**Kick-off: talking, walking toy puppy**

Our retail customers want an electronic pet for children from three who cannot read yet. It should talk, sing, answer a few set spoken questions and respond to a stroke on the crown. It walks on visibly moving legs, wags its tail, shakes its head, blinks and moves its mouth.

**Volume and cost**
- 100,000 a year.
- Ex-works cost of 8 euros at most, electronics included.

**Size and mass**
- It stands assembled in a gift box 170 mm high, 150 mm long and 115 mm wide inside.
- 270 g at most, so that a small child can carry it in one hand.

**Use**
- Indoors, dry, on smooth hard floors.
- Walks at 40 mm/s or more.
- Stands on a 10 degree slope, facing any way.
- 20 minutes of continuous play on a charge.
- Charges at 5 V from an ordinary micro-USB lead. The standard allows a plug grip of up to 10.6 x 8.5 mm, and it must go fully home.

**Rough handling**
- Head and legs each bear a child's twist of 0.45 N m.
- Head, legs and tail each bear a pull of 70 N.
- The back, or an eye poked by a finger, bears 50 N.
- It survives a fall of 0.8 m onto a hard floor.
- Holding a leg still must not damage the drive.
- No motor may squeeze a finger in the mouth or at the eyes.

**Our shop**
We mould and assemble plastic toys. The toolroom can maintain side-moving cores in two of this product's tools at most. Assembly is by hand, with power screwdrivers and cement.

Please come back with a layout, the main sizing and an open list of what still needs testing.

The designer's answer:

**What the brief turns into**

The design mass is 240 g, a weight of 2.4 N. The worst walking load is a push equal to that whole weight. The handling loads are much larger, so they size the structure while walking sizes the motor. At 8 euros, every extra motor and every sliding core has to earn its place.

**Eight motions from two motors**

| Question | Option | Result |
|---|---|---|
| Walking | Stepping legs that lift their feet | Swing and lift on four legs make eight driven motions; too dear |
| | Driven wheels in the paws | A drive must reach each paw, and the legs stand still |
| | **Rocking legs on one-way wheels** | One shaft and four links; chosen |
| Leg drive | A motor for each leg | 300,000 more motors a year |
| | **One motor for legs and tail** | Chosen for cost |
| Face and neck | A motor each for jaw, lids and neck | 200,000 more motors a year |
| | **One motor with two cams and a crank** | Chosen; the mouth cannot follow each word |
| Head drive | In the trunk, with rods up the neck | Jaw and lid rods must work while the head turns |
| | **In the head** | Only four wires pass the neck; chosen, though it raises the weight |

**Walking without lifting a foot**

Four eccentrics of 2 mm throw pull 14 mm levers, so each leg rocks asin(2/14) = 8 degrees either way. Diagonal legs swing together. A pawl lets each 13 mm wheel roll forward only.

The floor is 48 mm below the pivot, so half a turn gives 2 x 48 x sin 8.2° = 13.7 mm. Up to one ratchet tooth, 13π/12 = 3.4 mm, is lost each time. A full turn therefore gives 21 to 27 mm, and 2.5 turns a second give 51 to 68 mm/s.

Facing downhill, free one-way wheels would roll away. At 270 g a 10 degree slope pulls with 2.65 N x sin 10° = 0.46 N, and near tipping the rear tyres carry too little to help. Each front wheel therefore has a friction washer in its hub: silicone tube of 4 x 3 mm, cut 2.5 mm long and squeezed to 2 mm against the leg. At an estimated stiffness of 2.5 MPa it presses with 0.2 x 2.5 x 5.5 mm² = 2.7 N. With an estimated friction of 0.5 at a radius of 1.6 mm, that holds 2.7 x 0.5 x 1.6 / 6.5 = 0.33 N at the tyre, or 0.66 N for the pair.

**Torque on the two shafts**

Both gearboxes use three spur stages of module 0.5. The first two stages share one compound gear shape. I take 90% efficiency a stage.

- **Legs:** 0.6 mN m x 59.8 x 0.73 = 26 mN m. Pushing with the toy's whole weight needs 2.4 N x 48/14 x 2 mm = 16 mN m. The front wheel that rolls against its washer adds 0.33 N x 48/14 x 2 mm = 2 mN m.
- **Head:** 0.25 mN m x 80.9 x 0.73 = 15 mN m. The neck's estimated 10 mN m reaches the shaft as 10 x 3.3/18.1 = 1.8 mN m. Jaw and lids, at an estimated 3 and 2 mN m, swing 12 degrees twice and 60 degrees once a turn, which adds (3 x 24 + 2 x 60) / 360 = 0.5 mN m on average.

A sprung clutch inside each output gear slips at an estimated 38 mN m, so a held leg does not stall the train. The leg shaft's far crank also wags the tail: 3.3 mm of throw at 13.4 mm from the tail's axis gives about 14 degrees each way.

**When a child grabs a leg, the head or the tail**

- **Leg twisted:** the link carries 0.45 N m / 14 mm = 32 N. At dead centre the clutch cannot relieve it. The 2.4 mm thick shank should buckle at about 60 N, an estimate to test.
- **Back pressed:** if the rear pair takes all 50 N, each leg has 25 N acting 12.5 mm outside its bearing rib. A 4 mm steel axle joins the two pivots and sees 25 x 12.5 / 6.28 = 50 MPa.
- **Head twisted:** ribs in the head meet a fixed fork at 10.5 degrees. At the rib nearer the neck's axis the force is 0.45 N m / 16.4 mm = 27 N.
- **Tail pulled:** its halves close behind a 3.2 mm head on the 2 mm wire. Pressure on the plastic is 70 / 4.7 mm² = 15 MPa.
- **Eye poked:** the eye frame comes to rest on the head gearbox, 0.3 mm behind it on the right side.

**Mouth and eyes near small fingers**

The cam only opens the jaw and a light spring shuts it, so the motor cannot bite. For the lids it is the other way round: a spring opens them and the cam shuts them. This must be reversed before release, so that the cam lifts the lids and only a light spring shuts them. For that the lid pin has to move below the lids' axis, and the cam has to hold the lids up and let them drop once a turn. The lever's way past the eye frame and the spring's force are still to be worked out.

**Materials, and tools that open straight**

At 100,000 a year, moulding suits nearly every shaped piece. Bores, windows and hooks are arranged so that cavity and core meet through them. Only the eyelids need a slide.

| Pieces | Material | Process |
|---|---|---|
| Head, trunk, leg and tail shells, ears, face, collar, gear cases and covers, brackets, jaw lever, speaker carrier, tray | ABS: tough in a fall, and takes cement | Injection moulded; head and trunk walls 1.6 mm, legs 2.2 mm |
| Pinions, second gears, clutches, cranks, eccentrics, cams, wheels, leg pivots | Acetal: slides well, springs back | Injection moulded |
| First and output gears, links, pawls, lid lever, neck fork | PA6: tough, and unlike the acetal it meets in the gears | Injection moulded |
| Tyres; microphone boot | Natural rubber; silicone | Pressed |
| Two hexagon shafts | Steel 11SMnPb30 | Sawn from bar, ends chamfered |
| Tail wire; return springs | Stainless steel 304 | Bent; coiled |
| Touch electrode; cell pad | Copper; foam | Stamped; die-cut |
| Two boards | FR4 | Etched and reflowed |

Greased moulded bores replace ball bearings, again for cost. The pawls run dry because they drop by their own weight, and the front wheels because grease would rob their washers of grip.

**Power and twenty wires**

Motors, cell, speaker, microphone, switches, connectors, dowel pins, silicone tube and 44 tapping screws are bought. The 300 mAh cell lies low in the chest. At 0.7 A in play it lasts 0.3 / 0.7 = 0.43 h, or 26 minutes.

The charging hole is 11.4 x 9.2 mm, which passes the largest plug grip. Two supply wires and two for the leg motor run through the hollow neck to in-line connectors. Clips hold the leads clear of the cams.

**Building it, and opening it again**

1. Fit panel, switch board, tray and cell in the lower chest, then add the lower rump.
2. Build the leg drive outside the trunk, lower it in and screw it down.
3. Build the head complete, join it to the upper chest through the collar, plug it in and close the chest.
4. Slide the upper rump over the tail wire. A one-piece upper trunk would have to follow that bend with the head attached.
5. Cement the tail round its wire, screw on the inner leg halves, press a washer into each front wheel, add wheels and pawls, and cement the outer halves.

Four screws open the head for the main board. The trunk is worse: the cemented tail traps the upper rump, which locks the chest. A spent cell means breaking at least the tail's seam. That stays open: before release the tail's halves need a screwed joint in place of the cement.

**Check against the brief**

| Target | Verdict |
|---|---|
| Box 170 x 150 x 115 mm | Met: 150 high, 135 long, 101 wide |
| 270 g | Met by the design mass of 240 g; to be weighed |
| Speech, set questions, stroke on the crown | Not shown yet: speaker, microphone and electrode have their places; recognising speech beside running motors, and touch through the crown, are to be worked out and tested |
| 40 mm/s | To be tested, since it depends on tyre grip; 51 to 68 mm/s from the geometry |
| 10 degree slope | To be tested: facing downhill, the front wheels' washers hold an estimated 0.66 N against a pull of 0.46 N at 270 g; tipping is estimated at about 14 degrees. Facing uphill the pawls lock the wheels; across the slope the tyres need a friction of tan 10° = 0.18. What the washers' drag costs in speed and playing time is to be tested |
| 20 minutes of play | To be tested: 26 minutes by calculation, without the washers' drag and the cell's loss of capacity with age |
| Micro-USB plug | Met: 0.8 and 0.7 mm to spare; a charger for 5 V, 0.15 A is planned on the switch board, and charging is to be tested |
| Twist 0.45 N m | To be tested; the links are the weak point |
| Pull 70 N | To be tested on head, legs and tail |
| 50 N on back or eye | To be tested |
| Fall of 0.8 m | To be tested |
| Held leg | To be tested; the clutch's slip torque is an estimate |
| No motor squeeze | Mouth met by the sprung jaw; missed at the lids, since the cam drives them shut; their force to be tested |
| 8 euros | Not costed: parts, moulding and assembly time must be priced before release; two motors, shared gears, moulded bearings and one sliding core serve it |
| Two tools with side cores | Met: one |

I accept a jerky, forward-only walk, a heavy head, mouth movement that is not timed to words, and unsealed seams. The 44 screws also cost assembly time. The model still has lids that the cam shuts and a cemented tail.

design.py (build123d, millimetres) builds the pieces and their assembly, and ends with product, the parts list, where each made piece names the folder of its shop programs. Its other words: bodies: what moves as one, the first standing still; joins: how the copies of a body hold; joints: a tree, each at 0 in the pose drawn; holds_by: the pair that keeps a setting, or hand, or load; flexible: thin and springy; stops: copies that meet at the end of a range; loops: pins that close a linkage; couples: gears, screws, belts and cables; followers: pushed along until they touch; rolls: how it runs on the floor; springs: their two ends; cables: drawn only; order: each copy with the way it comes from, and how far; show: about six seconds of the product at work; along: threaded on before the wire is fixed; pushed: stays until it is moved on; bends: pressed aside as the other moves; yearly: how many are made in a year; spec: the ratings, loads, sizes and flows of such a product; drives: what moves each axis. Part 1 of 3:

FILE: design.py
"""Talking toy puppy: walks, wags its tail, turns its head, blinks and moves its jaw. It looks toward -y; +x is its left."""
import functools
import math

from build123d import *


# Mouldings and screws
WALL, THIN, DRAFT, RIB_DRAFT = 1.6, 1.2, 1.0, 0.6
LAP, SEAM = 0.8, 0.1  # height of a shell's tongue, and the gap that shows
BOSS, PILOT, CLEAR, WELL = 4.2, 1.6, 2.3, 4.2  # for 2 mm tapping screws
CORNER = 1.5  # of boards, tray and pad
PLAY, SLIP, TIGHT, KNURL = 0.2, 0.05, 0.08, 0.01  # on the diameter: running, a trapped pin, a press fit, and one under a knurl
LEAD_IN = 0.3
STRETCH = 0.95  # rubber's size against what it sits on or in

# Sculpted bodies. A row is: place along the body, half width, low side, high side, widest line, fullness, sideways shift.
HEAD_SPLIT = -28
HEAD = [(80, 0, -28, -28, HEAD_SPLIT, 2.3), (84, 26.3, -64, -18.5, HEAD_SPLIT, 2.5), (92, 33.5, -71, -10.5, HEAD_SPLIT, 2.8), (105, 37.5, -73, -4.5, HEAD_SPLIT, 2.6),
        (120, 36.5, -73.5, -4.5, HEAD_SPLIT, 2.5), (135, 32, -67.5, -10, HEAD_SPLIT, 2.4), (146, 20.5, -55, -19, HEAD_SPLIT, 2.3), (150, 0, -28, -28, HEAD_SPLIT, 2.3)]
SNOUT = [(77, 0, -54, -54, -54, 2.3), (83, 22.5, -76.2, -42, -54, 2.3), (89, 27.5, -80, -40, -54, 2.3), (98, 25.5, -83.5, -40, -55, 2.3),
         (108, 17, -82, -44, -59, 2.3), (114.5, 0, -68, -68, -68, 2.3)]
EAR = [(82, 0, 43.5, 43.5, 43.5, 2.4, -29), (89, 11.5, 41.5, 49, 43.5, 2.4, -28.5), (102, 16.5, 41, 50.5, 43.5, 2.4, -26), (118, 17.5, 38.5, 48.5, 41, 2.4, -26.5),
       (132, 14.5, 33.5, 43, 36, 2.4, -30), (142, 9, 27.5, 36, 30, 2.4, -34.5), (146, 0, 27.5, 27.5, 27.5, 2.4, -37)]
TRUNK = [(-48.5, 0, 60, 60, 60, 2.8), (-44, 14.5, 44.5, 68.5, 59, 2.8), (-33, 19.5, 36.5, 75, 49, 2.9), (-24, 21.2, 34, 76.5, 48, 2.9), (-12, 24.8, 32.5, 77, 50.5, 2.9),
         (3, 25.5, 32.5, 75.5, 50.5, 2.9), (16, 22.8, 35, 74, 49, 2.8), (27, 19.5, 39, 72, 48, 2.7), (36, 14, 43, 66.5, 50.5, 2.5), (40.5, 0, 54, 54, 54, 2.5)]
THIGH = [(-18, 0, 0, 0, 0, 2.2, 2), (-12, 8.5, -4.8, 5.6, 0, 2.2, 2.2), (-2, 11, -5.5, 6.5, 0, 2.2, 3.2), (8, 8.2, -4.4, 4.4, 0, 2.2, 3.8), (13, 0, 0, 0, 0, 2.2, 4)]
SHIN = [(-39, 0, 0, 0, 0, 2.1, 0), (-33, 9.4, -7.5, 6.8, 0, 2.1, -0.4), (-25, 10.6, -8.5, 7.5, 0, 2.1, 0), (-16, 8, -6, 5.5, 0, 2.1, 0.8), (-11, 0, 0, 0, 0, 2.1, 1.5)]
PAW = [(-49, 0, 0, 0, 0, 2.2, -3), (-43, 11.6, -10.5, 9, 0, 2.2, -3.2), (-37, 14, -12.5, 10.2, 0, 2.2, -3), (-29, 10.8, -10, 8.2, 0, 2.2, -1.5), (-24, 0, 0, 0, 0, 2.2, 0)]

# Face
EYE = (10.7, -48.3, 116.6)  # centre of the left eyeball, on the lids' axis
EYE_R, LID_GAP, LID_WALL, LID_FREE = 17.8, 0.6, 0.9, 0.4  # the lid runs this far from the eyeball, and this far from the head
GAZE_OUT, GAZE_UP, DISH_AT, DISH_R, DISH_BLEND = 45, 8, 14.8, 110, 9  # the shallow dish round each eye
LID_EDGE, LID_BACK, LID_WEB = 8, 135, 2.4  # the lid begins this far above its axis and reaches round to this angle
EYE_INSIDE, EYE_HIGH = 6, 15.2  # where the hidden part of an eyeball ends
EYE_BOSS = (12.5, 5)  # outward and above or below the centre
SEAT_AT, SEAT_LEAN = (-61.2, 89), 26.5  # the leaning flat that muzzle and jaw stand on
UPPER_LIP = [(0, 88.8), (6, 87.3), (14, 86.3), (22, 87.3), (30, 91)]
LOWER_LIP = [(0, 83.7), (14, 84), (22, 85.8), (30, 90.2)]
TONGUE_R, TONGUE_END = 22, -60.6
NOSE = [(0, 111.2), (6.8, 110.5), (11.6, 106.6), (10.5, 101.8), (5.7, 97.9), (0, 96.4)]
NOSE_BASE, NOSE_LEAN, NOSE_DEPTH, NOSE_Z = -77.5, 14, 7.8, 105
NOSTRIL, NOSTRIL_RIM, NOSTRIL_Y = (3.6, 97.6, 1.5), 0.95, -82.6  # x, z and bore; the rim round it and its front
NOSE_GROOVE = (0.6, 0.35)  # down the lower half of the nose
MUZZLE_SCREW, MIC_Z = (12, 96), NOSTRIL[1]
EAR_STEP = 0.7
EAR_PEG, EAR_PIN, EAR_PIN_D = 116, 139, 3  # heights of the two pegs, and the upper one's size
EAR_WEB = (1.4, 95)  # thickness and lower end of the web that props the ear on the head
EAR_NICKS = [(-35, 83, 3.6), (-22, 83.6, 3.6)]  # y, z and diameter; they part the tip into three lobes
SCALLOP = [(-48, 108), (-41, 105), (-33, 99.5), (-26.5, 102.5), (-21.5, 98.3), (-14, 99), (-6, 103)]
HEAD_SCREWS = [(x * side, z) for x, z in ((13, 141), (31.5, 106.5)) for side in (1, -1)]
NUB_Y, NUB_Z, NUB_D = -7.5, 93.5, 4  # at the nape
CROWN_Z, FOIL, FOIL_CORNER = 146.8, (14, 8, 0.1), 2  # flat for the touch electrode

# Inside the head
FRAME_Y, FRAME_T, FRAME_SCREW, FRAME_LUG = EYE[1] + 0.85, 1.4, (29, 98.5), (23, 100)
LUG_Y, LUG_T = -42.7, 1.5
EYE_PROP_Z, EYE_PROP_R, EYE_PROP_GAP = 111.5, 2, 0.3  # the bracket's nose behind the right eye; the gear case stands behind the left one
JAW_HINGE, JAW_SWING, JAW_STOP, JAW_TIP = (-54.5, 88), 12, 14, -68.5  # its cam opens it so far; a finger, up to the stop
JAW_FOOT, FOOT_WIDE, JAW_SOCKET, SLOT_END = (83.2, 85.8), 5.4, 8.2, -53  # underside, top and width of the lever's foot, the width of its socket, and the end of its slot
CAM_BASE, CAM_NOSE, CAM_SPLIT, PAD_LEAN, LID_LOBE = 3.5, 7.2, 2.3, 20, 235
LID_ARM, LID_ARM_ANGLE, LID_SWING = 7.6, 132, 60
LID_LEVER_X, LEVER_HUB, LID_CAM_X = (2.9, 4.7), 4.4, 4.2  # the lid cam ends short of its lever's outer face, clear of the spring
SPRING_PEG, SPRING_PIN, SPRING_X, SPRING_D, SPRING_WIRE, SPRING_FREE = (-39, 97), (-26, 91), (-5.5, 6.5), 3.2, 0.25, 9.5
HOOK_SHOULDER, HOOK_FLAT = 2.85, 0.5  # wider than a hook's eye, and cut back toward the coils
PARK_AT, PARK_X = (-23.5, 111), (2.3, 5.3)
SPEAKER_Z, SPEAKER_Y, SPEAKER_D, SPEAKER_RIM, CARRIER_Y = 113, -8.8, 27, 2, -11.4
MICROPHONE, BOOT = (6, 2.7), (8.4, 3.7)
MAIN_BOARD, MAIN_Y, MAIN_SCREW, MAIN_PROP = (52, 28, 1.2), -14.2, 17, (24.8, 12.6, 1.8)
MAIN_PLUGS = {"neck": ((22.4, -7.8), 4, 2), "gearbox": ((-22.8, 8), 4, 1.25), "face": ((-22.8, -8), 3, 1.25), "speaker": ((-4, -10), 2, 1.25)}  # place on the board, ways and pitch
PAD_PITCH, WIRE, THIN_WIRE = 3.6, 1, 0.7  # the wires are 26 and 30 AWG

# Neck
NECK_Y, NECK_JOURNAL, NECK_DRUM, NECK_FLOOR = HEAD_SPLIT, 17, 24.6, 79.6
DECK_Z, DECK_LEAN, NECK_SCREW, DECK_SLOT = 75.2, 8, 4.9, (5, 8.6)
GROMMET, GROMMET_Z, GROMMET_ANGLE = (3.6, 2.4, 3), 83.9, -50  # squeezed in the neck's side, it closes on the four wires of the neck lead
CHEST_CLIP, CLIP_PIN = (8.6, -33.5, 70.5), 1.6  # wires are pressed in between two pins
COLLAR = [(15, 72.5), (11.2, NECK_FLOOR - 0.2)]
FORK_Z, FORK_T, FORK_X, FORK_TOP, FORK_PRONG, HEAD_TURN = 84.5, 2.4, -18.1, 106, 4, 10.5
BIB = [(0, -46.9, 65), (5, -46.6, 65.2), (9, -45.4, 65.8), (10.6, -43.4, 67.5), (11.8, -40.5, 69.3), (14.2, -36, 69.7), (16.2, -30, 69.3), (16.2, -22, 71.7),
       (12, -14.5, 75.8), (0, -10.5, 76.9)]  # the edge of the raised bib, which rises to the collar
BIB_STEP, BIB_TOP = 1.5, (13, 81)  # its top's radius and height

# Trunk
WAIST_Y, WAIST_Z, WAIST_R, WAIST_GAP, WAIST_LAP, WAIST_EDGE = -0.4, 50.5, 60, 1.4, 3.8, 0.7
TIE_WIDE, TIE_PEG, TIE_Y = 9, 4, (4.6, 2)  # the tabs that tie chest to rump, and where their lower and upper pegs stand
PANEL_HALF, PANEL_LOW, PANEL_CORNER, PANEL_BACK = 16.3, 39.5, 9, -33
CHEST_SCREWS, RUMP_SCREWS = [(18.3, -18), (-18.3, -18)], [(18.8, 13), (-17, 17)]
BOX_SCREWS, BOX_Z = [(18.6, -5.6), (-18.6, -11.9)], 46  # the leg gearbox's lugs
CELL, CELL_Y, TRAY_Z, CELL_PAD, PAD_T = (27, 15, 9), -19, 43, (23, 12), 0.5  # the cell with its protection board
TRAY, FENCE, CELL_LEADS = (30.2, 18), (1.1, 3), -13.5  # the fence's thickness and height, and where it is open
SWITCH_BOARD, SWITCH_Y, SWITCH_Z, SWITCH_SCREW = (29, 17, 1), -18.7, 40, (11.3, -23.5)
SWITCH_PADS = {"cell": (11, -4), "thermistor": (12.8, -7), "supply": (7.8, -7)}  # where wires are soldered in, on the board
SWITCH_AT, SWITCH_TRAVEL, SWITCH_KNOB, USB_AT = (0, -23.2), 2, 3.5, (0, -14.8)

# Legs
LEG_X, PIVOT_Y, PIVOT_Z = 26.9, (-33, 27), 48
JOURNAL, HUB, SQUARE, LEVER, LEVER_X, LEVER_PIN, BEARING_X = 8, 9.4, 5, 14, 5, 3.2, 13.8
LEG_AXLE, LEG_AXLE_D, LEVER_PIN_X = 32, 4, 0.9  # the axle's length and diameter, and where a lever's pin ends
SADDLE_BACK, SADDLE_TOP, BEARING_WEB = CELL_Y - TRAY[1] / 2 - 0.3, 47.2, 0.9  # the saddles under the front journals, and the webs over them
LEG_WALL = 2.2
LEG_FACE, SOCKET_FLOOR = -5.6, -1.8  # of the leg's square socket
SOLE, FAIRING = -42.5, (8, 5.6)
WHEEL_AT, WHEEL_D, TYRE_W, RIM_D = (-1, -41.5), 13, 3, 10
WHEEL_SEAT = 1.7  # depth of the holes for a wheel's axle, with room for the length tolerance of an ISO 2338 pin
RATCHET_R, RATCHET_TEETH, RATCHET_DEEP, RATCHET_W = 3.4, 12, 1, 1.8
DRAG_TUBE, DRAG_SEAT = (4, 3, 2.5), 1.6  # the front wheels' friction washers before they are squeezed, and the depth of their seats in the hubs
PAWL_AT, PAWL_T, LEG_PEGS = (6.6, 5.6), 1.5, [(4, 8), (0, -24)]
PAWL_STOP, PAWL_STOP_D, PAWL_LIFT = (2.6, 7.5), 1.6, 20.3  # a peg, from the wheel's axis, which the pawl meets at that angle
THROW, ECCENTRIC_R, LINK, LINK_T, LAYER, STRIDE_ANGLE = 2, 4.2, 28.8, 1.4, 2.4, 60
LINK_STEP, LINK_SHANK, LINK_EYE = 10, 2.4, 3.8  # where a link thickens, to what, and the length of its small eye

# Tail
TAIL_Y, TAIL_Z, TAIL_WIRE, TAIL_ARM, TAIL_FORK_X = 31, 68, 2, 10.8, -13.4
TAIL_KNEE, TAIL_LEAN, TAIL_ROOT, TAIL_HEAD = 73.5, 40, 7, (3.2, 1)  # where the wire bends back inside the tail, how far, how long, and its head
TAIL_BEARINGS, TAIL_HOLE = (13.8, 19.8, 27.6), 4.8  # the first and the last bearing stand against the wire's bends and take its thrust
TAIL_FOOT, FOOT_LEAN, FOOT_R, FOOT_ROCK = 70.8, 28, 4.4, 12  # the foot's underside rises to both sides, so that it rocks on the rump
PLUME = [(31, 71.8, 2.15, 2.2), (31.6, 74.2, 2.15, 2.2), (34.4, 77.6, 3.6, 3), (39, 82.5, 4.6, 3.2), (43, 90, 5.4, 3.5), (42, 98.5, 5.6, 3.6), (36, 102.5, 5.2, 3.6),
         (30.5, 100, 4.4, 3.4), (28.8, 96.5, 2.8, 2.8)]  # y, z, half width, half thickness
TUFTS = [(38.5, 105, 3.2), (44.5, 101, 3.2), (32, 102.5, 3), (28.8, 96.5, 3.3)]
TAIL_PEGS = [(42, 87), (36, 102.5)]

# Gearboxes. Their pieces are drawn with X, Y, Z along the puppy's y, z, x.
MODULE, PINION_TEETH, GEAR_TEETH, SHIFT, BACKLASH = 0.5, 8, 30, 0.3, 0.08  # the backlash comes off the wheels' teeth
DOWEL = 1.5
LEVER_PIN_ROOM = 0.3  # at each end, for the length tolerance of an ISO 2338 pin
HEX, HEX_TIP, GEAR_PIN, AXLE = 2.5, 1.9, 1.5, 2  # the hexagon shafts' ends are chamfered down to the tip
GEAR_PIN_LONG, GEAR_PIN_AT, LEVER_BOSS = 10, (-0.5, 0.5), 1.8  # the second and the first gear's pins begin so far from the case's back
CASE_WALL, CASE_DEEP, COVER_HIGH, COVER_SEAT = 1.1, 3.0, 9.0, 2
WHEEL_W, GEAR_W, PINION_W = 2.4, 1.5, 2.9
OUTPUT_AT, SECOND_AT, FIRST_AT, PINION_AT = 0.3, 0.2, 2.2, 4.9  # above the case's floor
CLUTCH_R, CLUTCH_NOSE, CLUTCH_HUB, CLUTCH_ARM, CLUTCH_SPAN = 6.05, 0.45, 4.4, 1.2, 85
CRANK_THROW, CRANK_W, CRANK_CAP, CRANK_PIN = 3.3, 2.6, 0.8, (3.2, 7)
LEG_BOX = dict(face=5, out=(-2.8, 61.5), teeth=34, second=-36, motor=(2, 46), side=1, can=(20, 15, 25), boss=6, shaft=2, crank=0,
               posts=[(-11.8, 69), (6.5, 68.4), (-7.7, 37.9)], lugs=[(16.6, 57.8)], dowels=[(-14, 63), (-4, 41.2)])
HEAD_BOX = dict(face=10, out=(-31.5, 100.5), teeth=46, second=72, motor=(-28.5, 123), side=1, can=(12, 10, 20), boss=4, shaft=1, crank=90,
                posts=[(-20.8, 126.5), (-21.5, 89.5)], lugs=[(-41.5, 89.5)], dowels=[(-42.6, 109.2), (-22.3, 122.6)])
ACROSS = Plane.YZ.location
FORK_PRONGS = [(FORK_X, HEAD_BOX["out"][0] + side * ((FORK_PRONG + CRANK_PIN[0]) / 2 + 0.35)) for side in (-1, 1)]
FORK_ROOT = FORK_PRONG / 2 + 0.3

# The neck lead's in-line connectors stand upright on the leg gearbox: the face that they lie on, y, their foot, and their ways
SUPPLY_JOINT, MOTOR_JOINT = dict(face=10.3, y=-6.7, z=54, ways=2), dict(face=-6.2, y=-18.6, z=58, ways=3)
JOINT_PITCH, JOINT_THICK, SOCKET_HIGH, JOINT_HIGH, PLUG_DEEP = 2, 4.8, 8, 10, 3.6
COVER_CLIP, BRACKET_CLIP = (-33, 96), (-28, 112.5)  # on the head gearbox


def polar(start, length, angle):
    return start[0] + length * math.cos(math.radians(angle)), start[1] + length * math.sin(math.radians(angle))


def heading(a, b):
    return math.degrees(math.atan2(b[1] - a[1], b[0] - a[0]))


def meet(a, ra, b, rb, side):
    """The point ra from a and rb from b, to the left (1) or right (-1) of the line from a to b."""
    d = math.dist(a, b)
    return polar(a, ra, heading(a, b) + side * math.degrees(math.acos((ra * ra + d * d - rb * rb) / (2 * ra * d))))


def both_sides(half):
    """A symmetric row of points from its right half, which starts on the middle line."""
    return [(-u, *rest) for u, *rest in half[:0:-1] if u] + half


def cut(*shapes):
    add(list(shapes), mode=Mode.SUBTRACT)


def keep(shape):
    add(shape, mode=Mode.INTERSECT)


def peg(a, b, d, draft=0.0):
    """A round peg or hole from a to b: d across at b, and wider toward a by its draft."""
    way = Vector(b) - Vector(a)
    plane = Plane(a, z_dir=way)
    if not draft:
        return Solid.make_cylinder(d / 2, way.length, plane)
    return Solid.make_cone(d / 2 + way.length * math.tan(math.radians(draft)), d / 2, way.length, plane)


def post(at, z0, z1, d, draft=0.0):
    return peg((*at, z0), (*at, z1), d, draft)


def pilot(mouth, way, depth=6.0, d=None):
    """The hole that a screw goes into, with draft, or a plain one for a pin; either has a lead-in."""
    mouth, way = Vector(mouth), Vector(way)
    hole = peg(mouth, mouth + way * depth, d) if d else peg(mouth, mouth + way * depth, PILOT - 2 * depth * math.tan(math.radians(RIB_DRAFT)), RIB_DRAFT)
    return hole.fuse(peg(mouth - way * 0.05, mouth + way * 0.3, (d or PILOT) - 0.05, 35))


def block(x, y, z):
    return Solid.make_box(*(abs(b - a) for a, b in (x, y, z)), Plane((min(x), min(y), min(z))))


def rib(x, y, z, axis, draft=RIB_DRAFT):
    """A block with draft along the axis (0, 1, 2): its sizes hold at the second value of that pair and grow toward the first."""
    spans, ends = (x, y, z), []
    u, v = (k for k in range(3) if k != axis)
    for at, grow in zip(spans[axis], (abs(spans[axis][1] - spans[axis][0]) * math.tan(math.radians(draft)), 0)):
        us, vs = ((min(spans[k]) - grow, max(spans[k]) + grow) for k in (u, v))
        ends.append([tuple({axis: at, u: us[i], v: vs[j]}[k] for k in range(3)) for i, j in ((0, 0), (1, 0), (1, 1), (0, 1))])
    sides = [[ends[0][k - 1], ends[0][k], ends[1][k], ends[1][k - 1]] for k in range(4)]
    return Solid(Shell([Face(Wire.make_polygon(corners)) for corners in ends + sides])).fix()


def ahead(origin, normal, size=300):
    """All that lies on the side of a plane that its normal points to."""
    return Solid.extrude(Face.make_rect(size, size, Plane(origin, z_dir=normal)), Vector(normal).normalized() * size)


def smooth(knots, values):
    """The natural cubic spline through the values."""
    steps, bend = [b - a for a, b in zip(knots, knots[1:])], [0.0] * len(knots)
    for _ in range(40):
        for i in range(1, len(knots) - 1):
            kink = (values[i + 1] - values[i]) / steps[i] - (values[i] - values[i - 1]) / steps[i - 1]
            bend[i] = (6 * kink - steps[i - 1] * bend[i - 1] - steps[i] * bend[i + 1]) / (2 * (steps[i - 1] + steps[i]))

    def value(t):
        i = max(k for k in range(len(steps)) if k == 0 or knots[k] <= t)
        b = (t - knots[i]) / steps[i]
        return (1 - b) * values[i] + b * values[i + 1] + (((1 - b) ** 3 - 1 + b) * bend[i] + (b ** 3 - b) * bend[i + 1]) * steps[i] ** 2 / 6
    return value


def steady(knots, values):
    """A smooth curve through the values that never overshoots them."""
    rates = [(v - u) / (b - a) for a, b, u, v in zip(knots, knots[1:], values, values[1:])]
    slopes = [rates[0], *(2 * p * q / (p + q) if p * q > 0 else 0 for p, q in zip(rates, rates[1:])), rates[-1]]

    def value(t):
        i = max(k for k in range(len(rates)) if k == 0 or knots[k] <= t)
        h = knots[i + 1] - knots[i]
        b = (t - knots[i]) / h
        return (1 - b) ** 2 * ((1 + 2 * b) * values[i] + b * h * slopes[i]) + b * b * ((3 - 2 * b) * values[i + 1] + (b - 1) * h * slopes[i + 1])
    return value


def sections(rows, inset=0.0, count=23):
    """The rows of a body with round ends, filled in and drawn inward by the inset."""
    along, half, low, high, mid, full, shift = zip(*((*row, 0)[:7] for row in rows))
    centre, reach = (along[0] + along[-1]) / 2, (along[-1] - along[0]) / 2
    turns = [math.acos(max(-1, min(1, (centre - s) / reach))) for s in along]
    spine = steady(along[::len(rows) - 1], mid[::len(rows) - 1])
    half, low, high = smooth(turns, half), *(smooth(turns, [v - spine(s) for s, v in zip(along, side)]) for side in (low, high))
    mid, full, shift = steady(along, mid), steady(along, full), smooth(along, shift)
    for k in range(count):
        t = 0.03 + (math.pi - 0.06) * k / (count - 1)
        s, wall = centre - reach * math.cos(t), inset * math.sin(t)
        yield s + inset * math.cos(t), half(t) - wall, spine(s) + low(t) + wall, spine(s) + high(t) - wall, mid(s), full(s), shift(s)


def arranged(axes, *values):
    return Vector(*(values[axes.index(name)] for name in "xyz"))


def blob(rows, axes, inset=0.0):
    """A smooth solid lofted through the rows. axes names the directions along it, across it and from its low to its high side."""
    wires = []
    for s, half, low, high, mid, full, shift in sections(rows, inset):
        points = []
        for k in range(20):
            u, v = math.sin(k * math.pi / 10), math.cos(k * math.pi / 10)
            swell = (abs(u) ** full + abs(v) ** full) ** (-1 / full)
            points.append(arranged(axes, s, shift + half * u * swell, mid + (high - mid if v > 0 else mid - low) * v * swell))
        wires.append(Wire([Edge.make_spline(points, periodic=True, parameters=list(range(21)))]))
    return Solid.make_loft(wires)


def beside(rows, axes, side, lift=0.0, reach=120):
    """All that lies on the high (1) or low (-1) side of a body's widest line, which is first raised by the lift."""
    along, mid = [row[0] for row in rows], steady([row[0] for row in rows], [row[4] for row in rows])
    places = [along[0] + (along[-1] - along[0]) * k / 30 for k in range(-1, 32)]
    line = [(s, mid(min(max(s, along[0] - 1), along[-1] + 1)) + lift) for s in places]
    (s0, v0), (s1, v1) = line[0], line[-1]
    rest = [line[-1], (s1 + reach, v1), (s1 + reach, v1 + side * reach), (s0 - reach, v1 + side * reach), (s0 - reach, v0), line[0]]
    line, rest = ([arranged(axes, s, -reach, v) for s, v in points] for points in (line, rest))
    rim = Wire([Edge.make_spline(line), *(Edge.make_line(a, b) for a, b in zip(rest, rest[1:]))])
    return Solid.extrude(Face(rim), arranged(axes, 0, 2 * reach, 0))


def bar(a, b, ra, rb=None):
    """The flat outline round two circles."""
    rb = rb or ra
    way, lean = heading(a, b), math.degrees(math.acos((ra - rb) / math.dist(a, b)))
    a1, a2, b1, b2 = polar(a, ra, way + lean), polar(a, ra, way - lean), polar(b, rb, way + lean), polar(b, rb, way - lean)
    return Face(Wire([Edge.make_three_point_arc(a1, polar(a, -ra, way), a2), Edge.make_line(a2, b2), Edge.make_three_point_arc(b2, polar(b, rb, way), b1), Edge.make_line(b1, a1)]))


def gear_outline(teeth, shift):
    """Involute teeth, 20 degrees, with one tooth on +X. A wheel's are thinner and a little longer, so that a mesh keeps a contact ratio over 1 at its full play."""
    pitch, wheel = MODULE * teeth / 2, teeth > PINION_TEETH
    base, tip, root = pitch * math.cos(math.radians(20)), pitch + MODULE * (1 + shift + 0.1 * wheel), pitch - MODULE * (1.25 - shift)
    involute = lambda r: math.tan(math.acos(min(base / r, 1))) - math.acos(min(base / r, 1))
    half = lambda r: math.degrees((math.pi / 2 + 2 * shift * math.tan(math.radians(20)) - wheel * BACKLASH / MODULE) / teeth + involute(pitch) - involute(r))
    start, edges = max(base, root), []
    for k in range(teeth):
        on = lambda r, side, k=k: polar((0, 0), r, 360 * k / teeth + side * half(r))
        for side in (-1, 1):
            edges.append(Edge.make_three_point_arc(*(on(r, side) for r in (start, (start + tip) / 2, tip))))
            if root < base:
                edges.append(Edge.make_line(on(root, side), on(base, side)))
        edges += [Edge.make_line(on(tip, -1), on(tip, 1)), Edge.make_line(on(root, 1), on(root, -1, k + 1))]
    return Face(Wire(edges))


def hex_hole(z0, z1, at=(0, 0), flats=HEX - TIGHT):
    corners = [(*polar(at, flats / math.sqrt(3), 60 * k + 30), z0) for k in range(6)]
    return Solid.extrude(Face(Wire.make_polygon(corners)), (0, 0, z1 - z0))


# Head

SEAT_NORMAL = Vector(0, -math.cos(math.radians(SEAT_LEAN)), -math.sin(math.radians(SEAT_LEAN)))
GAZE = Vector(0, -1, 0).rotate(Axis.X, -GAZE_UP).rotate(Axis.Z, GAZE_OUT)
LID_R = EYE_R + LID_GAP + LID_WALL
HEAD_JOINT = HEAD_SPLIT - LAP  # where the two shells' bosses meet


def seat_y(z):
    return SEAT_AT[0] - (z - SEAT_AT[1]) * math.tan(math.radians(SEAT_LEAN))


MIC_END, MUZZLE_PAD = seat_y(MIC_Z) - 5, seat_y(MUZZLE_SCREW[1]) + 3.4


def before_seat(gap=0.0):
    return ahead(Vector(0, *SEAT_AT) + SEAT_NORMAL * gap, SEAT_NORMAL)


def eye_balls(radius, out=0.0):
    """A sphere for each eye, moved out along its gaze."""
    centre = Vector(EYE) + GAZE * out
    return [Solid.make_sphere(radius, Plane((side * centre.X, centre.Y, centre.Z), x_dir=(0, -1 if out else 1, 0), z_dir=(0, 0, 1))) for side in (1, -1)]


def over_floor(z):
    """All above a floor that rises from the head's seam both ways, for draft."""
    front, back = (ahead((0, HEAD_SPLIT, z), (0, way * math.tan(math.radians(DRAFT)), 1)) for way in (1, -1))
    return front & back


@functools.cache
def skull(inset=0.0):
    with BuildPart() as part:
        add(blob(HEAD, "zxy", inset))
        keep(over_floor(NECK_FLOOR + 1 + inset))
        add(post((0, NECK_Y), NECK_FLOOR - 1, 96, NECK_DRUM - 2 * inset) & over_floor(NECK_FLOOR + inset))
    return part.part


@functools.cache
def face(inset=0.0):
    """The skull with its eye dishes and the flat for the muzzle."""
    with BuildPart() as part:
        add(skull(inset))
        for dish in eye_balls(DISH_R + inset, DISH_AT + DISH_R):
            cut(dish)
        fillet(part.faces().filter_by(GeomType.SPHERE).edges(), DISH_BLEND - inset)
        cut(before_seat(-inset))
    return part.part


def head_seam_holes(way):
    """The neck's bearing and the ears' peg holes. Half of each lies in either shell, and runs out that way along y."""
    def notch(plane, at, d, length):
        return Solid.extrude(plane * bar(at, (at[0] + 4 * way, at[1]), d / 2), plane.z_dir * length)
    ears = [notch(Plane.YZ.offset(x), (HEAD_SPLIT, z), d + PLAY / 2, 25) for x in (20, -45) for z, d in ((EAR_PEG, BOSS), (EAR_PIN, EAR_PIN_D + 0.1))]
    return [notch(Plane((0, 0, NECK_FLOOR - 1), x_dir=(0, 1, 0), z_dir=(0, 0, 1)), (NECK_Y, 0), NECK_JOURNAL + 0.3, 4), *ears]


def lever_slot():
    """The jaw's way into the head. Its end is the jaw's stop."""
    half = JAW_SOCKET / 2 + 0.4
    return rib((-half, half), (-66, SLOT_END), (NECK_FLOOR, JAW_HINGE[1] + 0.6), 1)


def cradle(x, wall, at, d, low):
    """A rib from a head shell's wall, with a notch that is open toward the seam and takes a round of that diameter."""
    (y, z), way = at, math.copysign(1, at[0] - wall)
    notch = Plane.YZ.offset(min(x) - 1) * bar(at, (y + 3 * way, z), d / 2, d / 2 + 0.6)
    return rib(x, (wall, y + 0.7 * way), (low, z + d / 2 + 1.4), 1) - Solid.extrude(notch, (4, 0, 0))


def neck_stop(way):
    """The rib that the neck fork meets when the head is turned to its end: in the front (-1) or the rear (1) shell."""
    axis, prong = (0, NECK_Y), FORK_PRONGS[way > 0]
    x, y = polar(axis, math.dist(axis, prong), heading(axis, prong) - way * HEAD_TURN)
    return rib((x - 0.6, x + 0.6), (NECK_Y + way * 36, y + way * (FORK_ROOT + 0.02)), (NECK_FLOOR, FORK_Z + FORK_T + 2), 1)


def mic_socket():
    return peg((0, seat_y(MIC_Z) + 4, MIC_Z), (0, MIC_END, MIC_Z), 11.6, DRAFT)


def muzzle_seat():
    """Rises out of the cheeks to meet the muzzle's rim."""
    rim = snout(-0.05).intersect(Face.make_rect(200, 200, Plane((0, *SEAT_AT), z_dir=SEAT_NORMAL))).faces()[0].outer_wire()
    return Solid.make_loft([rim, Pos(0, 8, 0.7) * rim.scale(1.06, about=(0, *SEAT_AT))], ruled=True) - under_lip(UPPER_LIP)


def make_head_front():
    with BuildPart() as room:
        add(face(WALL))
        cut(*[peg((x, -75, z), (x, HEAD_JOINT, z), BOSS - 0.2, RIB_DRAFT) for x, z in HEAD_SCREWS])
        for side in (1, -1):
            cut(peg((side * FRAME_SCREW[0], -70, FRAME_SCREW[1]), (side * FRAME_SCREW[0], FRAME_Y, FRAME_SCREW[1]), BOSS - 0.2, RIB_DRAFT),
                peg((side * MUZZLE_SCREW[0], -70, MUZZLE_SCREW[1]), (side * MUZZLE_SCREW[0], MUZZLE_PAD, MUZZLE_SCREW[1]), 5, DRAFT))
            cut(cradle((side * 8.4, side * 9.7), -64, JAW_HINGE, BOSS, NECK_FLOOR),  # holds the gearbox
                cradle((side * 5.1, side * 6.5), -64, JAW_HINGE, LEVER_HUB + 0.5, NECK_FLOOR))  # takes a pull on the jaw off the hinge's pin
        cut(neck_stop(-1))
        cut(ahead((0, HEAD_SPLIT, CROWN_Z), (0, -math.tan(math.radians(DRAFT)), 1)))
    with BuildPart() as part:
        add(face())
        add(muzzle_seat().cut(face(WALL / 2)))
        keep(ahead((0, HEAD_SPLIT - SEAM / 2, 0), (0, -1, 0), 400))
        add(mic_socket() & before_seat(-0.5))
        cut(room.part)
        cut(skull(WALL / 2 - 0.05) & block((-50, 50), (HEAD_JOINT, HEAD_SPLIT + 1), (70, 160)))
        for socket in eye_balls(LID_R + LID_FREE):
            cut(socket)
        cut(*head_seam_holes(1), lever_slot())
        cut(*[pilot((x, HEAD_JOINT, z), (0, -1, 0)) for x, z in HEAD_SCREWS])
        for side in (1, -1):
            cut(pilot((side * FRAME_SCREW[0], FRAME_Y, FRAME_SCREW[1]), (0, -1, 0), 5.5),
                peg((side * MUZZLE_SCREW[0], -70, MUZZLE_SCREW[1]), (side * MUZZLE_SCREW[0], -55, MUZZLE_SCREW[1]), CLEAR))
        cut(peg((0, -58, MIC_Z), (0, MIC_END + 1, MIC_Z), 8, RIB_DRAFT), peg((0, -60, MIC_Z), (0, MIC_END - 1, MIC_Z), 2.2))
    return part.part


def head_wells(grow=0.0):
    return [peg((x, 0, z), (x, HEAD_JOINT + WALL - grow, z), WELL + 2 * grow, RIB_DRAFT) for x, z in HEAD_SCREWS]


def make_head_rear():
    at = lambda y, x=0: (x, y, SPEAKER_Z)
    with BuildPart() as room:
        add(skull(WALL))
        cut(*[peg((x, 0, z), (x, HEAD_JOINT, z), WELL + 2.2, RIB_DRAFT) for x, z in HEAD_SCREWS])
        seat = peg(at(0), at(SPEAKER_Y - SPEAKER_RIM + 0.2), SPEAKER_D + 2.4, DRAFT)
        cut(seat.cut(peg(at(-12), at(SPEAKER_Y), SPEAKER_D + PLAY), peg(at(-12), at(1), SPEAKER_D - 2.6, DRAFT)))
        cut(*[peg(at(0, x), at(CARRIER_Y, x), BOSS + 1.6, DRAFT) for x in (MAIN_SCREW, -MAIN_SCREW)])
        props = [(side * MAIN_PROP[0], SPEAKER_Z + up * MAIN_PROP[1]) for side in (1, -1) for up in (1, -1)]  # under the main board's corners, behind its plugs
        cut(*[peg((x, -4, z), (x, MAIN_Y, z), MAIN_PROP[2], DRAFT) for x, z in props])
        cut(neck_stop(1), cradle((-9.8, -8.6), -10, HEAD_BOX["posts"][1], BOSS - 0.1, FORK_Z + 1.5))
    with BuildPart() as part:
        add(skull())
        add(peg((0, -12, NUB_Z), (0, NUB_Y, NUB_Z), NUB_D, 5))
        fillet(part.faces().filter_by(GeomType.PLANE).sort_by_distance((0, NUB_Y, NUB_Z))[0].edges(), 1)
        keep(ahead((0, HEAD_JOINT, 0), (0, 1, 0), 400))
        cut(room.part)
        cut(block((-50, 50), (HEAD_JOINT - 1, HEAD_SPLIT + SEAM / 2), (70, 160)) - skull(WALL / 2 + 0.05))
        cut(*head_seam_holes(-1))
        cut(*head_wells())
        cut(*[peg((x, HEAD_JOINT - 1, z), (x, HEAD_JOINT + 3, z), CLEAR) for x, z in HEAD_SCREWS])
        cut(*[pilot(at(CARRIER_Y, x), (0, 1, 0), 4.6) for x in (MAIN_SCREW, -MAIN_SCREW)])
        grille = [polar((0, SPEAKER_Z), r, 360 * k / count + 15) for r, count in ((4, 6), (8, 12)) for k in range(count)]
        cut(*[peg((x, -9, z), (x, 0, z), 1.6) for x, z in grille])
    return part.part


def under_lip(lip, lift=0.0, fall=DRAFT):
    """All that lies under a lip. For draft, the upper one falls toward the throat and the lower one rises."""
    drop = math.tan(math.radians(fall))
    line = [Vector(x, -128, z + lift + 50 * drop) for x, z in both_sides(lip)]
    curves = [Edge.make_spline(line)] if lip is LOWER_LIP else [Edge.make_spline(line[:len(lip)]), Edge.make_spline(line[len(lip) - 1:])]
    corners = [line[-1], Vector(60, -128, line[-1].Z), Vector(60, -128, 40), Vector(-60, -128, 40), Vector(-60, -128, line[0].Z), line[0]]
    return Solid.extrude(Face(Wire(curves + [Edge.make_line(a, b) for a, b in zip(corners, corners[1:])])), (0, 110, -110 * drop))


def nose_section(depth, size=1.0, inset=0.0):
    """The nose's outline, that far in front of its leaning base."""
    points = [Vector(x, 0, z - NOSE_Z) * size for x, z in both_sides(NOSE)]
    points = [p - p.normalized() * inset * size for p in points]
    lean = math.tan(math.radians(NOSE_LEAN))
    return Wire([Edge.make_spline([(p.X, NOSE_BASE - depth + p.Z * lean, NOSE_Z + p.Z) for p in points[-1:] + points[:-1]], periodic=True, parameters=list(range(len(points) + 1)))])


def nose_dome(inset=0.0):
    turns = [k * 0.19 for k in range(9)]
    return Solid.make_loft([nose_section((NOSE_DEPTH - inset + bool(inset)) * math.sin(t) ** 0.85 - bool(inset), math.cos(t) ** 0.8 - 0.02 * math.sin(t), inset) for t in turns])


def nose_pocket(grow=0.0):
    return Solid.make_loft([nose_section(-grow, 1, -0.1 - grow), nose_section(14, 1.03, -0.1 - grow)], ruled=True)


def nostrils(grow, front=-90.0, back=NOSE_BASE + 3):
    """Drawn toward the throat."""
    x, z, d = NOSTRIL
    return [peg((side * x, front, z), (side * x, back, z), d + 2 * grow) for side in (1, -1)]


def make_nose():
    x, z, d = NOSTRIL
    notches = lambda grow: [peg((side * x, -90, z), (side * x, NOSE_BASE + 3, z), d + 2 * (NOSTRIL_RIM + grow), DRAFT) for side in (1, -1)]
    with BuildPart() as part:
        add(nose_dome())
        cut(nose_dome(1.4).cut(peg((0, -90, NOSE_Z), (0, NOSE_BASE + 2, NOSE_Z), BOSS - 0.2, DRAFT), *notches(1.3)))
        cut(pilot((0, NOSE_BASE + 0.6, NOSE_Z), (0, -1, 0), 6), *notches(0.1))
        cut(block((-NOSE_GROOVE[0] / 2, NOSE_GROOVE[0] / 2), (-90, NOSE_BASE - 3.5), (90, NOSE_Z)) - Pos(0, NOSE_GROOVE[1], 0) * nose_dome())
    return part.part


@functools.cache
def snout(inset=0.0):
    return blob(SNOUT, "zxy", inset)


def muzzle_body(inset=0.0):
    with BuildPart() as part:
        add(snout(inset))
        cut(under_lip(UPPER_LIP, inset))
        cut(nose_pocket(inset))
    return part.part


def sound_duct(grow, front):
    """Leads from both nostrils to the microphone's socket."""
    x, z, d = NOSTRIL
    with BuildPart() as part:
        with BuildSketch(Plane.XZ.offset(-MIC_END + 0.02)):
            with Locations((0, z)):
                SlotCenterToCenter(2 * x, d + 0.5 + 2 * grow)
        extrude(amount=MIC_END - front, taper=-DRAFT if grow else DRAFT)
    return part.part


def make_muzzle():
    x, z = MUZZLE_SCREW
    with BuildPart() as room:
        add(muzzle_body(1.4))
        cut(*[peg((side * x, -86, z), (side * x, -60, z), BOSS - 0.2, RIB_DRAFT) for side in (1, -1)])
        cut(peg((0, -82, NOSE_Z), (0, NOSE_BASE + 2.2, NOSE_Z), 5, DRAFT), sound_duct(1, NOSTRIL_Y))
    with BuildPart() as part:
        add(muzzle_body())
        keep(before_seat())
        cut(room.part)
        add(nostrils(NOSTRIL_RIM, NOSTRIL_Y, NOSE_BASE - 1))
        cut(*[pilot((side * x, seat_y(z) + 1.5, z), (0, -1, 0), 7.2) for side in (1, -1)])
        cut(peg((0, -80, NOSE_Z), (0, -72, NOSE_Z), CLEAR), sound_duct(0, NOSE_BASE - 0.4), *nostrils(0))
    return part.part


def jaw_room():
    """The chin is cut off behind, so that it clears the head when the mouth is wide open."""
    return before_seat(0.35) & before_seat(0.35).rotate(Axis((0, *JAW_HINGE), (1, 0, 0)), -JAW_SWING)


def tongue_front(inset=0.0):
    """All that lies before the slope from the tongue's crest down to the lip."""
    normal = Vector(0, -1, 1.3).normalized()
    return ahead(Vector(0, JAW_TIP - 0.4, JAW_FOOT[1] + 1.1) - normal * inset, normal)


def tongue(inset=0.0):
    """An arch across the mouth, with draft toward the throat."""
    ends = [(0, y, JAW_FOOT[1] + 1.1 - TONGUE_R) for y in (-80, TONGUE_END + inset)]
    return peg(*ends[::-1 if inset else 1], 2 * (TONGUE_R - inset), RIB_DRAFT)


def make_jaw():
    """The lever's foot is cemented into a socket under the tongue. Its walls and keel run on into the head as a heel, which meets the stop and bears a pull of 70 N."""
    (low, high), half, inner, back = JAW_FOOT, JAW_SOCKET / 2, FOOT_WIDE / 2 + SLIP, TONGUE_END
    with BuildPart() as socket:
        with BuildSketch(Plane.YZ):
            Polygon((JAW_TIP - 3, 76), (back + 2.2, 76), (back + 2.2, 78.4), (SLOT_END, 81), (SLOT_END, high - 1), (back, high - 0.8), (back, high + 0.4),
                    (JAW_TIP - 0.6, high + 0.4), (JAW_TIP - 3, low + 0.8), align=None)
        extrude(amount=half + 1, both=True)
        keep(rib((-half, half), (-80, SLOT_END), (70, 95), 1))
        cut(ahead((0, SLOT_END - 0.02, 0), (0, 1, 0)).rotate(Axis((0, *JAW_HINGE), (1, 0, 0)), -JAW_STOP))
        add(tongue() - (tongue(THIN + 0.1) - tongue_front(THIN) - block((-30, 30), (-90, JAW_TIP - 2.4), (20, 100))))
        keep(snout(0.7))
        cut(tongue_front() - under_lip(LOWER_LIP, fall=-DRAFT))
        cut(rib((-inner, inner), (-50, JAW_TIP - SLIP), (low - SLIP, high + SLIP), 1))
        cut(*[rib((side * 0.9, side * (inner - 0.1)), (-50, JAW_TIP - 2), (70, low + 0.2), 1) & snout(1.3) for side in (1, -1)])
    with BuildPart() as part:
        add(snout())
        keep(jaw_room())
        keep(under_lip(LOWER_LIP, fall=-DRAFT))
        cut(snout(1.4))
        add(socket.part)
    return part.part


def ear_body(inset=0.0):
    return blob(EAR, "zyx", inset)


def head_half_width(z, inset=0.0):
    rows = list(sections(HEAD, inset, 60))
    return steady([row[0] for row in rows], [row[1] for row in rows])(z)


EAR_INSIDE = head_half_width(EAR_PEG, WALL) - 0.6  # the end of an ear's peg


def make_left_ear():
    hollow = [(z, half, low - 2.6, high + 0.3 - 2.9 * (half == 0), mid - 2.6, full, shift) for z, half, low, high, mid, full, shift in EAR]
    at = lambda x, z=EAR_PEG: (x, HEAD_SPLIT, z)
    shoulder = peg(at(47.8), at(head_half_width(EAR_PEG) + 0.25), BOSS + 1.2, DRAFT)
    pin = peg(at(39, EAR_PIN), at(head_half_width(EAR_PIN, WALL) - 1, EAR_PIN), EAR_PIN_D, RIB_DRAFT) & ahead(at(36.3, EAR_PIN), (-1, 0, -1))
    with BuildPart() as tip:
        with BuildSketch(Plane.YZ.offset(30)):
            with BuildLine():
                Spline(*SCALLOP)
                Polyline(SCALLOP[-1], (SCALLOP[-1][0], 70), (SCALLOP[0][0], 70), SCALLOP[0])
            make_face()
        extrude(amount=30, dir=(1, 0, 0))
        cut(ear_body(EAR_STEP))
    with BuildPart() as web:
        with BuildSketch(Plane.XZ.offset(-HEAD_SPLIT)):
            with BuildLine():
                edge = [(head_half_width(z) + 0.3, z) for z in (EAR_WEB[1], (EAR_WEB[1] + EAR_PEG) / 2, EAR_PEG)]
                ThreePointArc(*edge)
                wall = ThreePointArc((47.8, EAR_PEG), (49.1, 104), (48.6, EAR_WEB[1] - 3))
                Line(edge[2], wall @ 0)
                Line(wall @ 1, edge[0])
            make_face()
        extrude(amount=EAR_WEB[0], both=True)
        keep(rib((50, 30), (HEAD_SPLIT - EAR_WEB[0] / 2 + 0.1, HEAD_SPLIT + EAR_WEB[0] / 2 - 0.1), (80, 130), 0))
    with BuildPart() as part:
        add(ear_body())
        cut(blob(hollow, "zyx", 2.5))
        cut(tip.part, *[peg((52, y, z), (40, y, z), d, DRAFT) for y, z, d in EAR_NICKS])
        add([web.part, shoulder, pin, peg(at(40), at(EAR_INSIDE), BOSS - 0.05)])
        cut(pilot(at(EAR_INSIDE), (1, 0, 0), 8))
    return part.part


def make_right_ear():
    with BuildPart() as part:
        add(make_left_ear())
        mirror(about=Plane.YZ, mode=Mode.REPLACE)
    return part.part


def eye_body(inset=0.0, back=FRAME_Y - EYE[1]):
    """About the eyeball's centre, looking along -y; the nose's side is -x."""
    radius = EYE_R - inset
    with BuildPart() as part:
        with BuildSketch():
            with BuildLine():
                RadiusArc((0, -radius), (radius, 0), -radius)
                Polyline((radius, 0), (radius, back), (0, back), (0, -radius))
            make_face()
        revolve(axis=Axis.Y)
        keep(rib((EYE_INSIDE - EYE[0] + inset + 0.2, 30), (back, -EYE_R - 1), (inset - EYE_HIGH, EYE_HIGH - inset), 1))
    return part.part


def make_eye():
    back, (x, z) = FRAME_Y - EYE[1], EYE_BOSS
    with BuildPart() as part:
        add(eye_body())
        cut(eye_body(THIN, 3).cut(*[peg((x, -16, side * z), (x, 3, side * z), BOSS - 0.3, RIB_DRAFT) for side in (1, -1)]))
        cut(*[pilot((x, back, side * z), (0, -1, 0), 5.4) for side in (1, -1)])
        with BuildSketch(Plane.YZ):
            add(bar((0, 0), (4, 0), (GEAR_PIN + PLAY) / 2))  # the lids' axle runs in this notch
        extrude(amount=25, both=True, mode=Mode.SUBTRACT)
    return part.part


LID_PIN = polar(EYE[1:], LID_ARM, 180 - LID_ARM_ANGLE)


def lid_balls(inset=0.0):
    """Both eyeballs' spheres at the lids' radius, as one body about the lids' axis."""
    radius = LID_R - inset
    waist = math.sqrt(radius ** 2 - EYE[0] ** 2)
    with BuildPart() as part:
        with BuildSketch(Plane((0, *EYE[1:]), x_dir=(1, 0, 0), z_dir=(0, 1, 0))):
            with BuildLine():
                for side in (1, -1):
                    ThreePointArc((0, waist), (side * EYE[0], radius), (side * (EYE[0] + radius), 0))
                Line((EYE[0] + radius, 0), (-EYE[0] - radius, 0))
            make_face()
        revolve(axis=Axis((0, *EYE[1:]), (1, 0, 0)))
    return part.part


def lid_span():
    y, z = EYE[1:]
    corners = [(y - 30, z + LID_EDGE), (y + LID_EDGE / math.tan(math.radians(180 - LID_BACK)), z + LID_EDGE), polar((y, z), 42, 180 - LID_BACK), (y - 30, z + 30)]
    return Solid.extrude(Face(Wire.make_polygon([(-40, *corner) for corner in corners])), (80, 0, 0))


def make_eyelids():
    y, z = EYE[1:]
    with BuildPart() as web:
        with BuildSketch(Plane.YZ):
            add(bar((y, z), LID_PIN, 2.2, 2))
            Polygon(polar((y, z), 2.2, 200), (y, z), polar(LID_PIN, 2, 0), (LID_PIN[0] + 2.4, z + 20), (y - 8, z + 20), align=None)
        extrude(amount=2, both=True)
        keep(rib((-LID_WEB / 2 + 0.05, LID_WEB / 2 - 0.05), (y - 30, y + 30), (z + 21, z - 3), 2))
        keep(lid_balls(LID_WALL / 2))
    with BuildPart() as part:
        add(lid_balls())
        cut(lid_balls(LID_WALL))
        keep(lid_span())
        add(web.part)
        cut(*[pilot((-LID_WEB / 2, *at), (1, 0, 0), 3, GEAR_PIN - KNURL) for at in ((y, z), LID_PIN)])
    return part.part


def make_eye_frame():
    """Drawn with X, Y along the puppy's x, z; its face is Z = 0, and +Z points forward."""
    centre, screw = (EYE[0], EYE[2]), FRAME_SCREW
    with BuildPart() as part:
        with BuildSketch():
            for side in (1, -1):
                with Locations((side * centre[0], centre[1])):
                    Circle(EYE_R - 0.2)
                add(bar((side * screw[0], screw[1]), (side * 15, screw[1] + 4), 2.9, 6))
            with Locations((0, screw[1] + 3)):
                Rectangle(30, 8)
            with Locations((0, centre[1] + 12)):
                Rectangle(LID_WEB + 0.4, 30, mode=Mode.SUBTRACT)
            with Locations(*[(side * 13, centre[1] + 2) for side in (1, -1)]):
                Circle(5, mode=Mode.SUBTRACT)
            with Locations(*[(side * x, z) for side in (1, -1) for x, z in (screw, (centre[0] + EYE_BOSS[0], centre[1] - EYE_BOSS[1]))]):
                Circle(CLEAR / 2, mode=Mode.SUBTRACT)
        extrude(amount=-FRAME_T)
        cut(rib((-LID_WEB / 2 - 0.45, EYE_INSIDE), (centre[1] + 0.4, centre[1] + 30), (-FRAME_T, 0), 2, 20))  # the lid lever's way, with a lead-in
        for side in (1, -1):
            lug = (side * FRAME_LUG[0], FRAME_LUG[1])
            add([post((side * (centre[0] + EYE_BOSS[0]), centre[1] + EYE_BOSS[1]), 0, 2, PILOT - 0.1), post(lug, -FRAME_T, FRAME_Y - LUG_Y, BOSS, DRAFT)])
            cut(pilot((*lug, FRAME_Y - LUG_Y), (0, 0, 1), 8))
    return part.part


def make_speaker_carrier():
    """Drawn from the shell's bosses forward to the main board; a ring on its back holds the speaker's rim."""
    high, ring = CARRIER_Y - MAIN_Y, CARRIER_Y - SPEAKER_Y + SPEAKER_RIM
    with BuildPart() as part:
        with BuildSketch():
            Circle(SPEAKER_D / 2)
            SlotCenterToCenter(2 * MAIN_SCREW, 5.4)
            Circle(SPEAKER_D / 2 - 3, mode=Mode.SUBTRACT)
        extrude(amount=THIN)
        add(post((0, 0), 0, ring, SPEAKER_D - 0.6) - post((0, 0), 0, ring, SPEAKER_D - 3.4))
        for x in (MAIN_SCREW, -MAIN_SCREW):
            add(post((x, 0), THIN, high, 4.6, 2))
            cut(post((x, 0), high, 0, CLEAR, DRAFT))
    return part.part


def make_microphone_boot():
    with BuildPart() as part:
        add(post((0, 0), 0, BOOT[1], BOOT[0]))
        cut(post((0, 0), 0, MICROPHONE[1], MICROPHONE[0] * STRETCH), post((0, 0), 0, BOOT[1], 3))
    return part.part


def make_electrode():
    with BuildPart() as part:
        with BuildSketch():
            RectangleRounded(*FOIL[:2], FOIL_CORNER)
        extrude(amount=FOIL[2])
    return part.part


# Neck

DECK_NORMAL = Vector(0, -math.sin(math.radians(DECK_LEAN)), math.cos(math.radians(DECK_LEAN)))
DECK_PAD = DECK_Z - 2.8  # under the neck screws' heads


def above_deck(lift=0.0):
    return ahead(Vector(0, NECK_Y, DECK_Z) + DECK_NORMAL * lift, DECK_NORMAL)


GROMMET_WAY = Vector(*polar((0, 0), 1, GROMMET_ANGLE))
GROMMET_AT = Vector(0, NECK_Y, GROMMET_Z) + GROMMET_WAY * (NECK_JOURNAL / 2 - GROMMET[2] / 2)


def neck_window(up):
    """The neck lead leaves sideways, under the cams and springs. Collar and fork each have a notch, open that way, and hold its grommet between them."""
    plane = Plane(GROMMET_AT - GROMMET_WAY * 3, x_dir=(0, 0, up), z_dir=GROMMET_WAY)
    return Solid.extrude(plane * bar((0, 0), (5, 0), GROMMET[0] * STRETCH / 2), GROMMET_WAY * 8)


def collar_bore():
    return post((0, NECK_Y), COLLAR[1][1] - 1.3, FORK_Z, NECK_JOURNAL - 2.6, RIB_DRAFT)

def make_collar():
    (r0, z0), (r1, z1), journal = *COLLAR, NECK_JOURNAL / 2
    with BuildPart() as part:
        with BuildSketch(Plane.XZ.offset(-NECK_Y)):
            Polygon((r0, z0), (r1, z1), (journal, z1), (journal - 0.05, FORK_Z - 0.3), (journal - 0.35, FORK_Z), (0, FORK_Z),
                    (0, z1 - 1.3), (r1 - 0.9, z1 - 1.3), (r0 - 1.6, z0), align=None)
        revolve(axis=Axis((0, NECK_Y, 0), (0, 0, 1)))
        keep(above_deck())
        cut(collar_bore(), neck_window(1))
    return part.part


def make_neck_fork():
    """Stands still on the chest; the cam shaft's crank runs between its prongs and so turns the head. Their root meets the head's stops and bears a twist of 0.45 N m."""
    centre, y, top, ((_, front), (_, rear)) = (0, NECK_Y), HEAD_BOX["out"][0], FORK_Z + FORK_T, FORK_PRONGS
    with BuildPart() as part:
        with BuildSketch(Plane.XY.offset(FORK_Z)):
            add(bar(*FORK_PRONGS, FORK_ROOT))
        extrude(amount=FORK_T + 2, dir=(0, 0, 1))
        add(block((FORK_X, -5), (front - FORK_ROOT, rear + FORK_ROOT), (FORK_Z, top)))
        cut(ahead((-11.5, y, FORK_Z), (-1, 0, -5)) & ahead((-11.5, y, 0), (-1, 0, 0)))  # clears the head's floor
        add(post(centre, top, NECK_FLOOR + WALL + 0.2, NECK_JOURNAL + 3, RIB_DRAFT) - post(centre, 70, FORK_Z, NECK_JOURNAL + 0.1))
        cut(neck_window(-1))
        add([post(at, top, FORK_TOP, FORK_PRONG, RIB_DRAFT) for at in FORK_PRONGS])
        for side in (1, -1):
            add(post((side * NECK_SCREW, NECK_Y), FORK_Z, DECK_Z - 1, BOSS - 0.1, RIB_DRAFT) & above_deck())
            add(rib((side * (NECK_SCREW - 1.2), side * (NECK_SCREW + 0.2)), (NECK_Y + 1.2, NECK_Y + 4.6), (FORK_Z, DECK_Z - 1), 2) & above_deck())
            cut(pilot((side * NECK_SCREW, NECK_Y, DECK_Z - 0.1), (0, 0, 1), 6.5))
    return part.part


# Trunk

@functools.cache
def trunk(inset=0.0):
    return blob(TRUNK, "yxz", inset)


@functools.cache
def chest():
    """Its edge rolls into the waist's groove, and a tongue runs on under the rump."""
    with BuildPart() as part:
        add(trunk() & before_waist())
        fillet(part.faces().filter_by(GeomType.CYLINDER).edges(), WAIST_EDGE)
        add(trunk(WALL / 2 + 0.05) & before_waist(WAIST_LAP))
    return part.part


def seam_side(side, lift=0.0):
    return beside(TRUNK, "yxz", side, lift)


def plan(inset):
    """The trunk's outline from above, as an upright prism."""
    half = [(wide, y, 20) for y, wide, *_ in sections(TRUNK, inset)]
    points = half + [(-x, y, z) for x, y, z in half[::-1]]
    return Solid.extrude(Face(Wire([Edge.make_spline(points, periodic=True)])), (0, 0, 70))


def before_waist(gap=0.0):
    return peg((-60, WAIST_Y - WAIST_R, WAIST_Z), (60, WAIST_Y - WAIST_R, WAIST_Z), 2 * (WAIST_R + gap))


def bib():
    """Rises from the chest to carry the collar."""
    def ring(radius, height):
        spokes = [(math.hypot(x, y - NECK_Y), heading((0, NECK_Y), (x, y)), z) for x, y, z in both_sides(BIB)]
        points = [(*polar((0, NECK_Y), radius(r), angle), height(z)) for r, angle, z in spokes[-1:] + spokes[:-1]]
        return Wire([Edge.make_spline(points, periodic=True, parameters=list(range(len(points) + 1)))])
    return Solid.make_loft([ring(lambda r: r - 6, lambda z: 62), ring(lambda r: r + 0.2, lambda z: z - 1), ring(lambda r: r, lambda z: z + BIB_STEP / 2),
                            ring(lambda r: r - 0.5, lambda z: z + BIB_STEP), ring(lambda r: BIB_TOP[0], lambda z: BIB_TOP[1])], ruled=True)


def chest_room(inset=WALL):
    with BuildPart() as part:
        add([trunk(inset), peg((0, NECK_Y, 60), (0, NECK_Y, BIB_TOP[1]), 2 * (BIB_TOP[0] - inset), 12)])
        cut(above_deck(-inset))
    return part.part


def bearing_ribs(y, upper):
    """The legs' journals run in these."""
    z = (85, PIVOT_Z) if upper else (30, PIVOT_Z)
    return [rib((side * BEARING_X, side * (BEARING_X + THIN)), (y - 5.3, y + 5.3), z, 2) for side in (1, -1)]


def front_bearing_ties(upper):
    """They hold a front pivot's hub against a pull on its leg: below a cored saddle that runs out to the wall, above a web from the bearing rib to the wall."""
    y, wall = PIVOT_Y[0], LEG_X
    if upper:
        return [rib((side * (BEARING_X + THIN / 2), side * wall), (y - BEARING_WEB / 2, y + BEARING_WEB / 2), (85, PIVOT_Z), 2) for side in (1, -1)]
    saddle = lambda side: rib((side * BEARING_X, side * wall), (y - JOURNAL / 2, SADDLE_BACK), (30, SADDLE_TOP), 2)
    core = lambda side: rib((side * (BEARING_X + WALL), side * (wall + 1)), (y + BEARING_WEB, SADDLE_BACK - WALL), (PIVOT_Z, 29), 2)
    return [saddle(side) - core(side) for side in (1, -1)]


def journal_holes(y, up):
    with BuildPart() as part:
        with BuildSketch(Plane.YZ):
            add(bar((y, PIVOT_Z), (y, PIVOT_Z + up * 8), (JOURNAL + PLAY) / 2))
        extrude(amount=30, both=True)
    return part.part


def wells(places, top, grow=0.0):
    return [post(at, 28, top - 1.5 + grow, WELL + 2 * grow, RIB_DRAFT) for at in places]


def trunk_quarter(front, upper):
    """Still solid. The lower shells have the level seam's tongue, the chest shells the waist's."""
    with BuildPart() as part:
        add(chest() if front else trunk() - before_waist(WAIST_GAP))
        keep(seam_side(1, SEAM) if upper else seam_side(-1, LAP))
        if upper:
            cut(seam_side(-1, LAP + SEAM) & (plan(WALL / 2 - 0.1) - plan(WALL + 0.3)))
        else:
            cut(seam_side(1) - plan(WALL / 2 + 0.1))
        if not front:
            cut(before_waist(WAIST_LAP + 0.2) & trunk(WALL / 2 - 0.05))
    return part.part


def tie_outline(upper):
    """A tab's shape from above, as an upright prism."""
    y = TIE_Y[upper]
    return Solid.extrude(Pos(0, 0, 25) * bar((0, y), (0, y - 6), TIE_WIDE / 2), (0, 0, 60))


def waist_tie(upper):
    """A chest shell's tab reaches in behind the waist, where a peg of the rump stands in its eye. The two bear a pull of 90 N."""
    with BuildPart() as part:
        add(tie_outline(upper) & ahead((0, 0, WAIST_Z), (0, 0, 1 if upper else -1)))
        keep(trunk(WALL - 0.3))
        cut(trunk(2 * WALL + 0.2), post((0, TIE_Y[upper]), 25, 85, TIE_PEG + PLAY))
        cut(block((-9, 9), (-9, 20), (25, 85)) - before_waist(WAIST_LAP) - trunk(WALL + 0.15))
    return part.part


def tie_level(upper):
    """The height of the shell's inside where the peg stands."""
    return trunk(WALL).find_intersection_points(Axis((0, TIE_Y[upper], WAIST_Z), (0, 0, 1 if upper else -1)))[-1][0].Z


def tie_peg(upper):
    """Hollow, with a lead-in."""
    at, way, wall = (0, TIE_Y[upper]), 1 if upper else -1, tie_level(upper)
    with BuildPart() as part:
        add(post(at, wall + way, wall - way * 2.8, TIE_PEG - 0.1, DRAFT))
        chamfer(part.faces().sort_by(Axis.Z)[0 if upper else -1].edges(), 2 * LEAD_IN)
        cut(post(at, wall - way * 3, wall, 1.5, DRAFT))
    return part.part
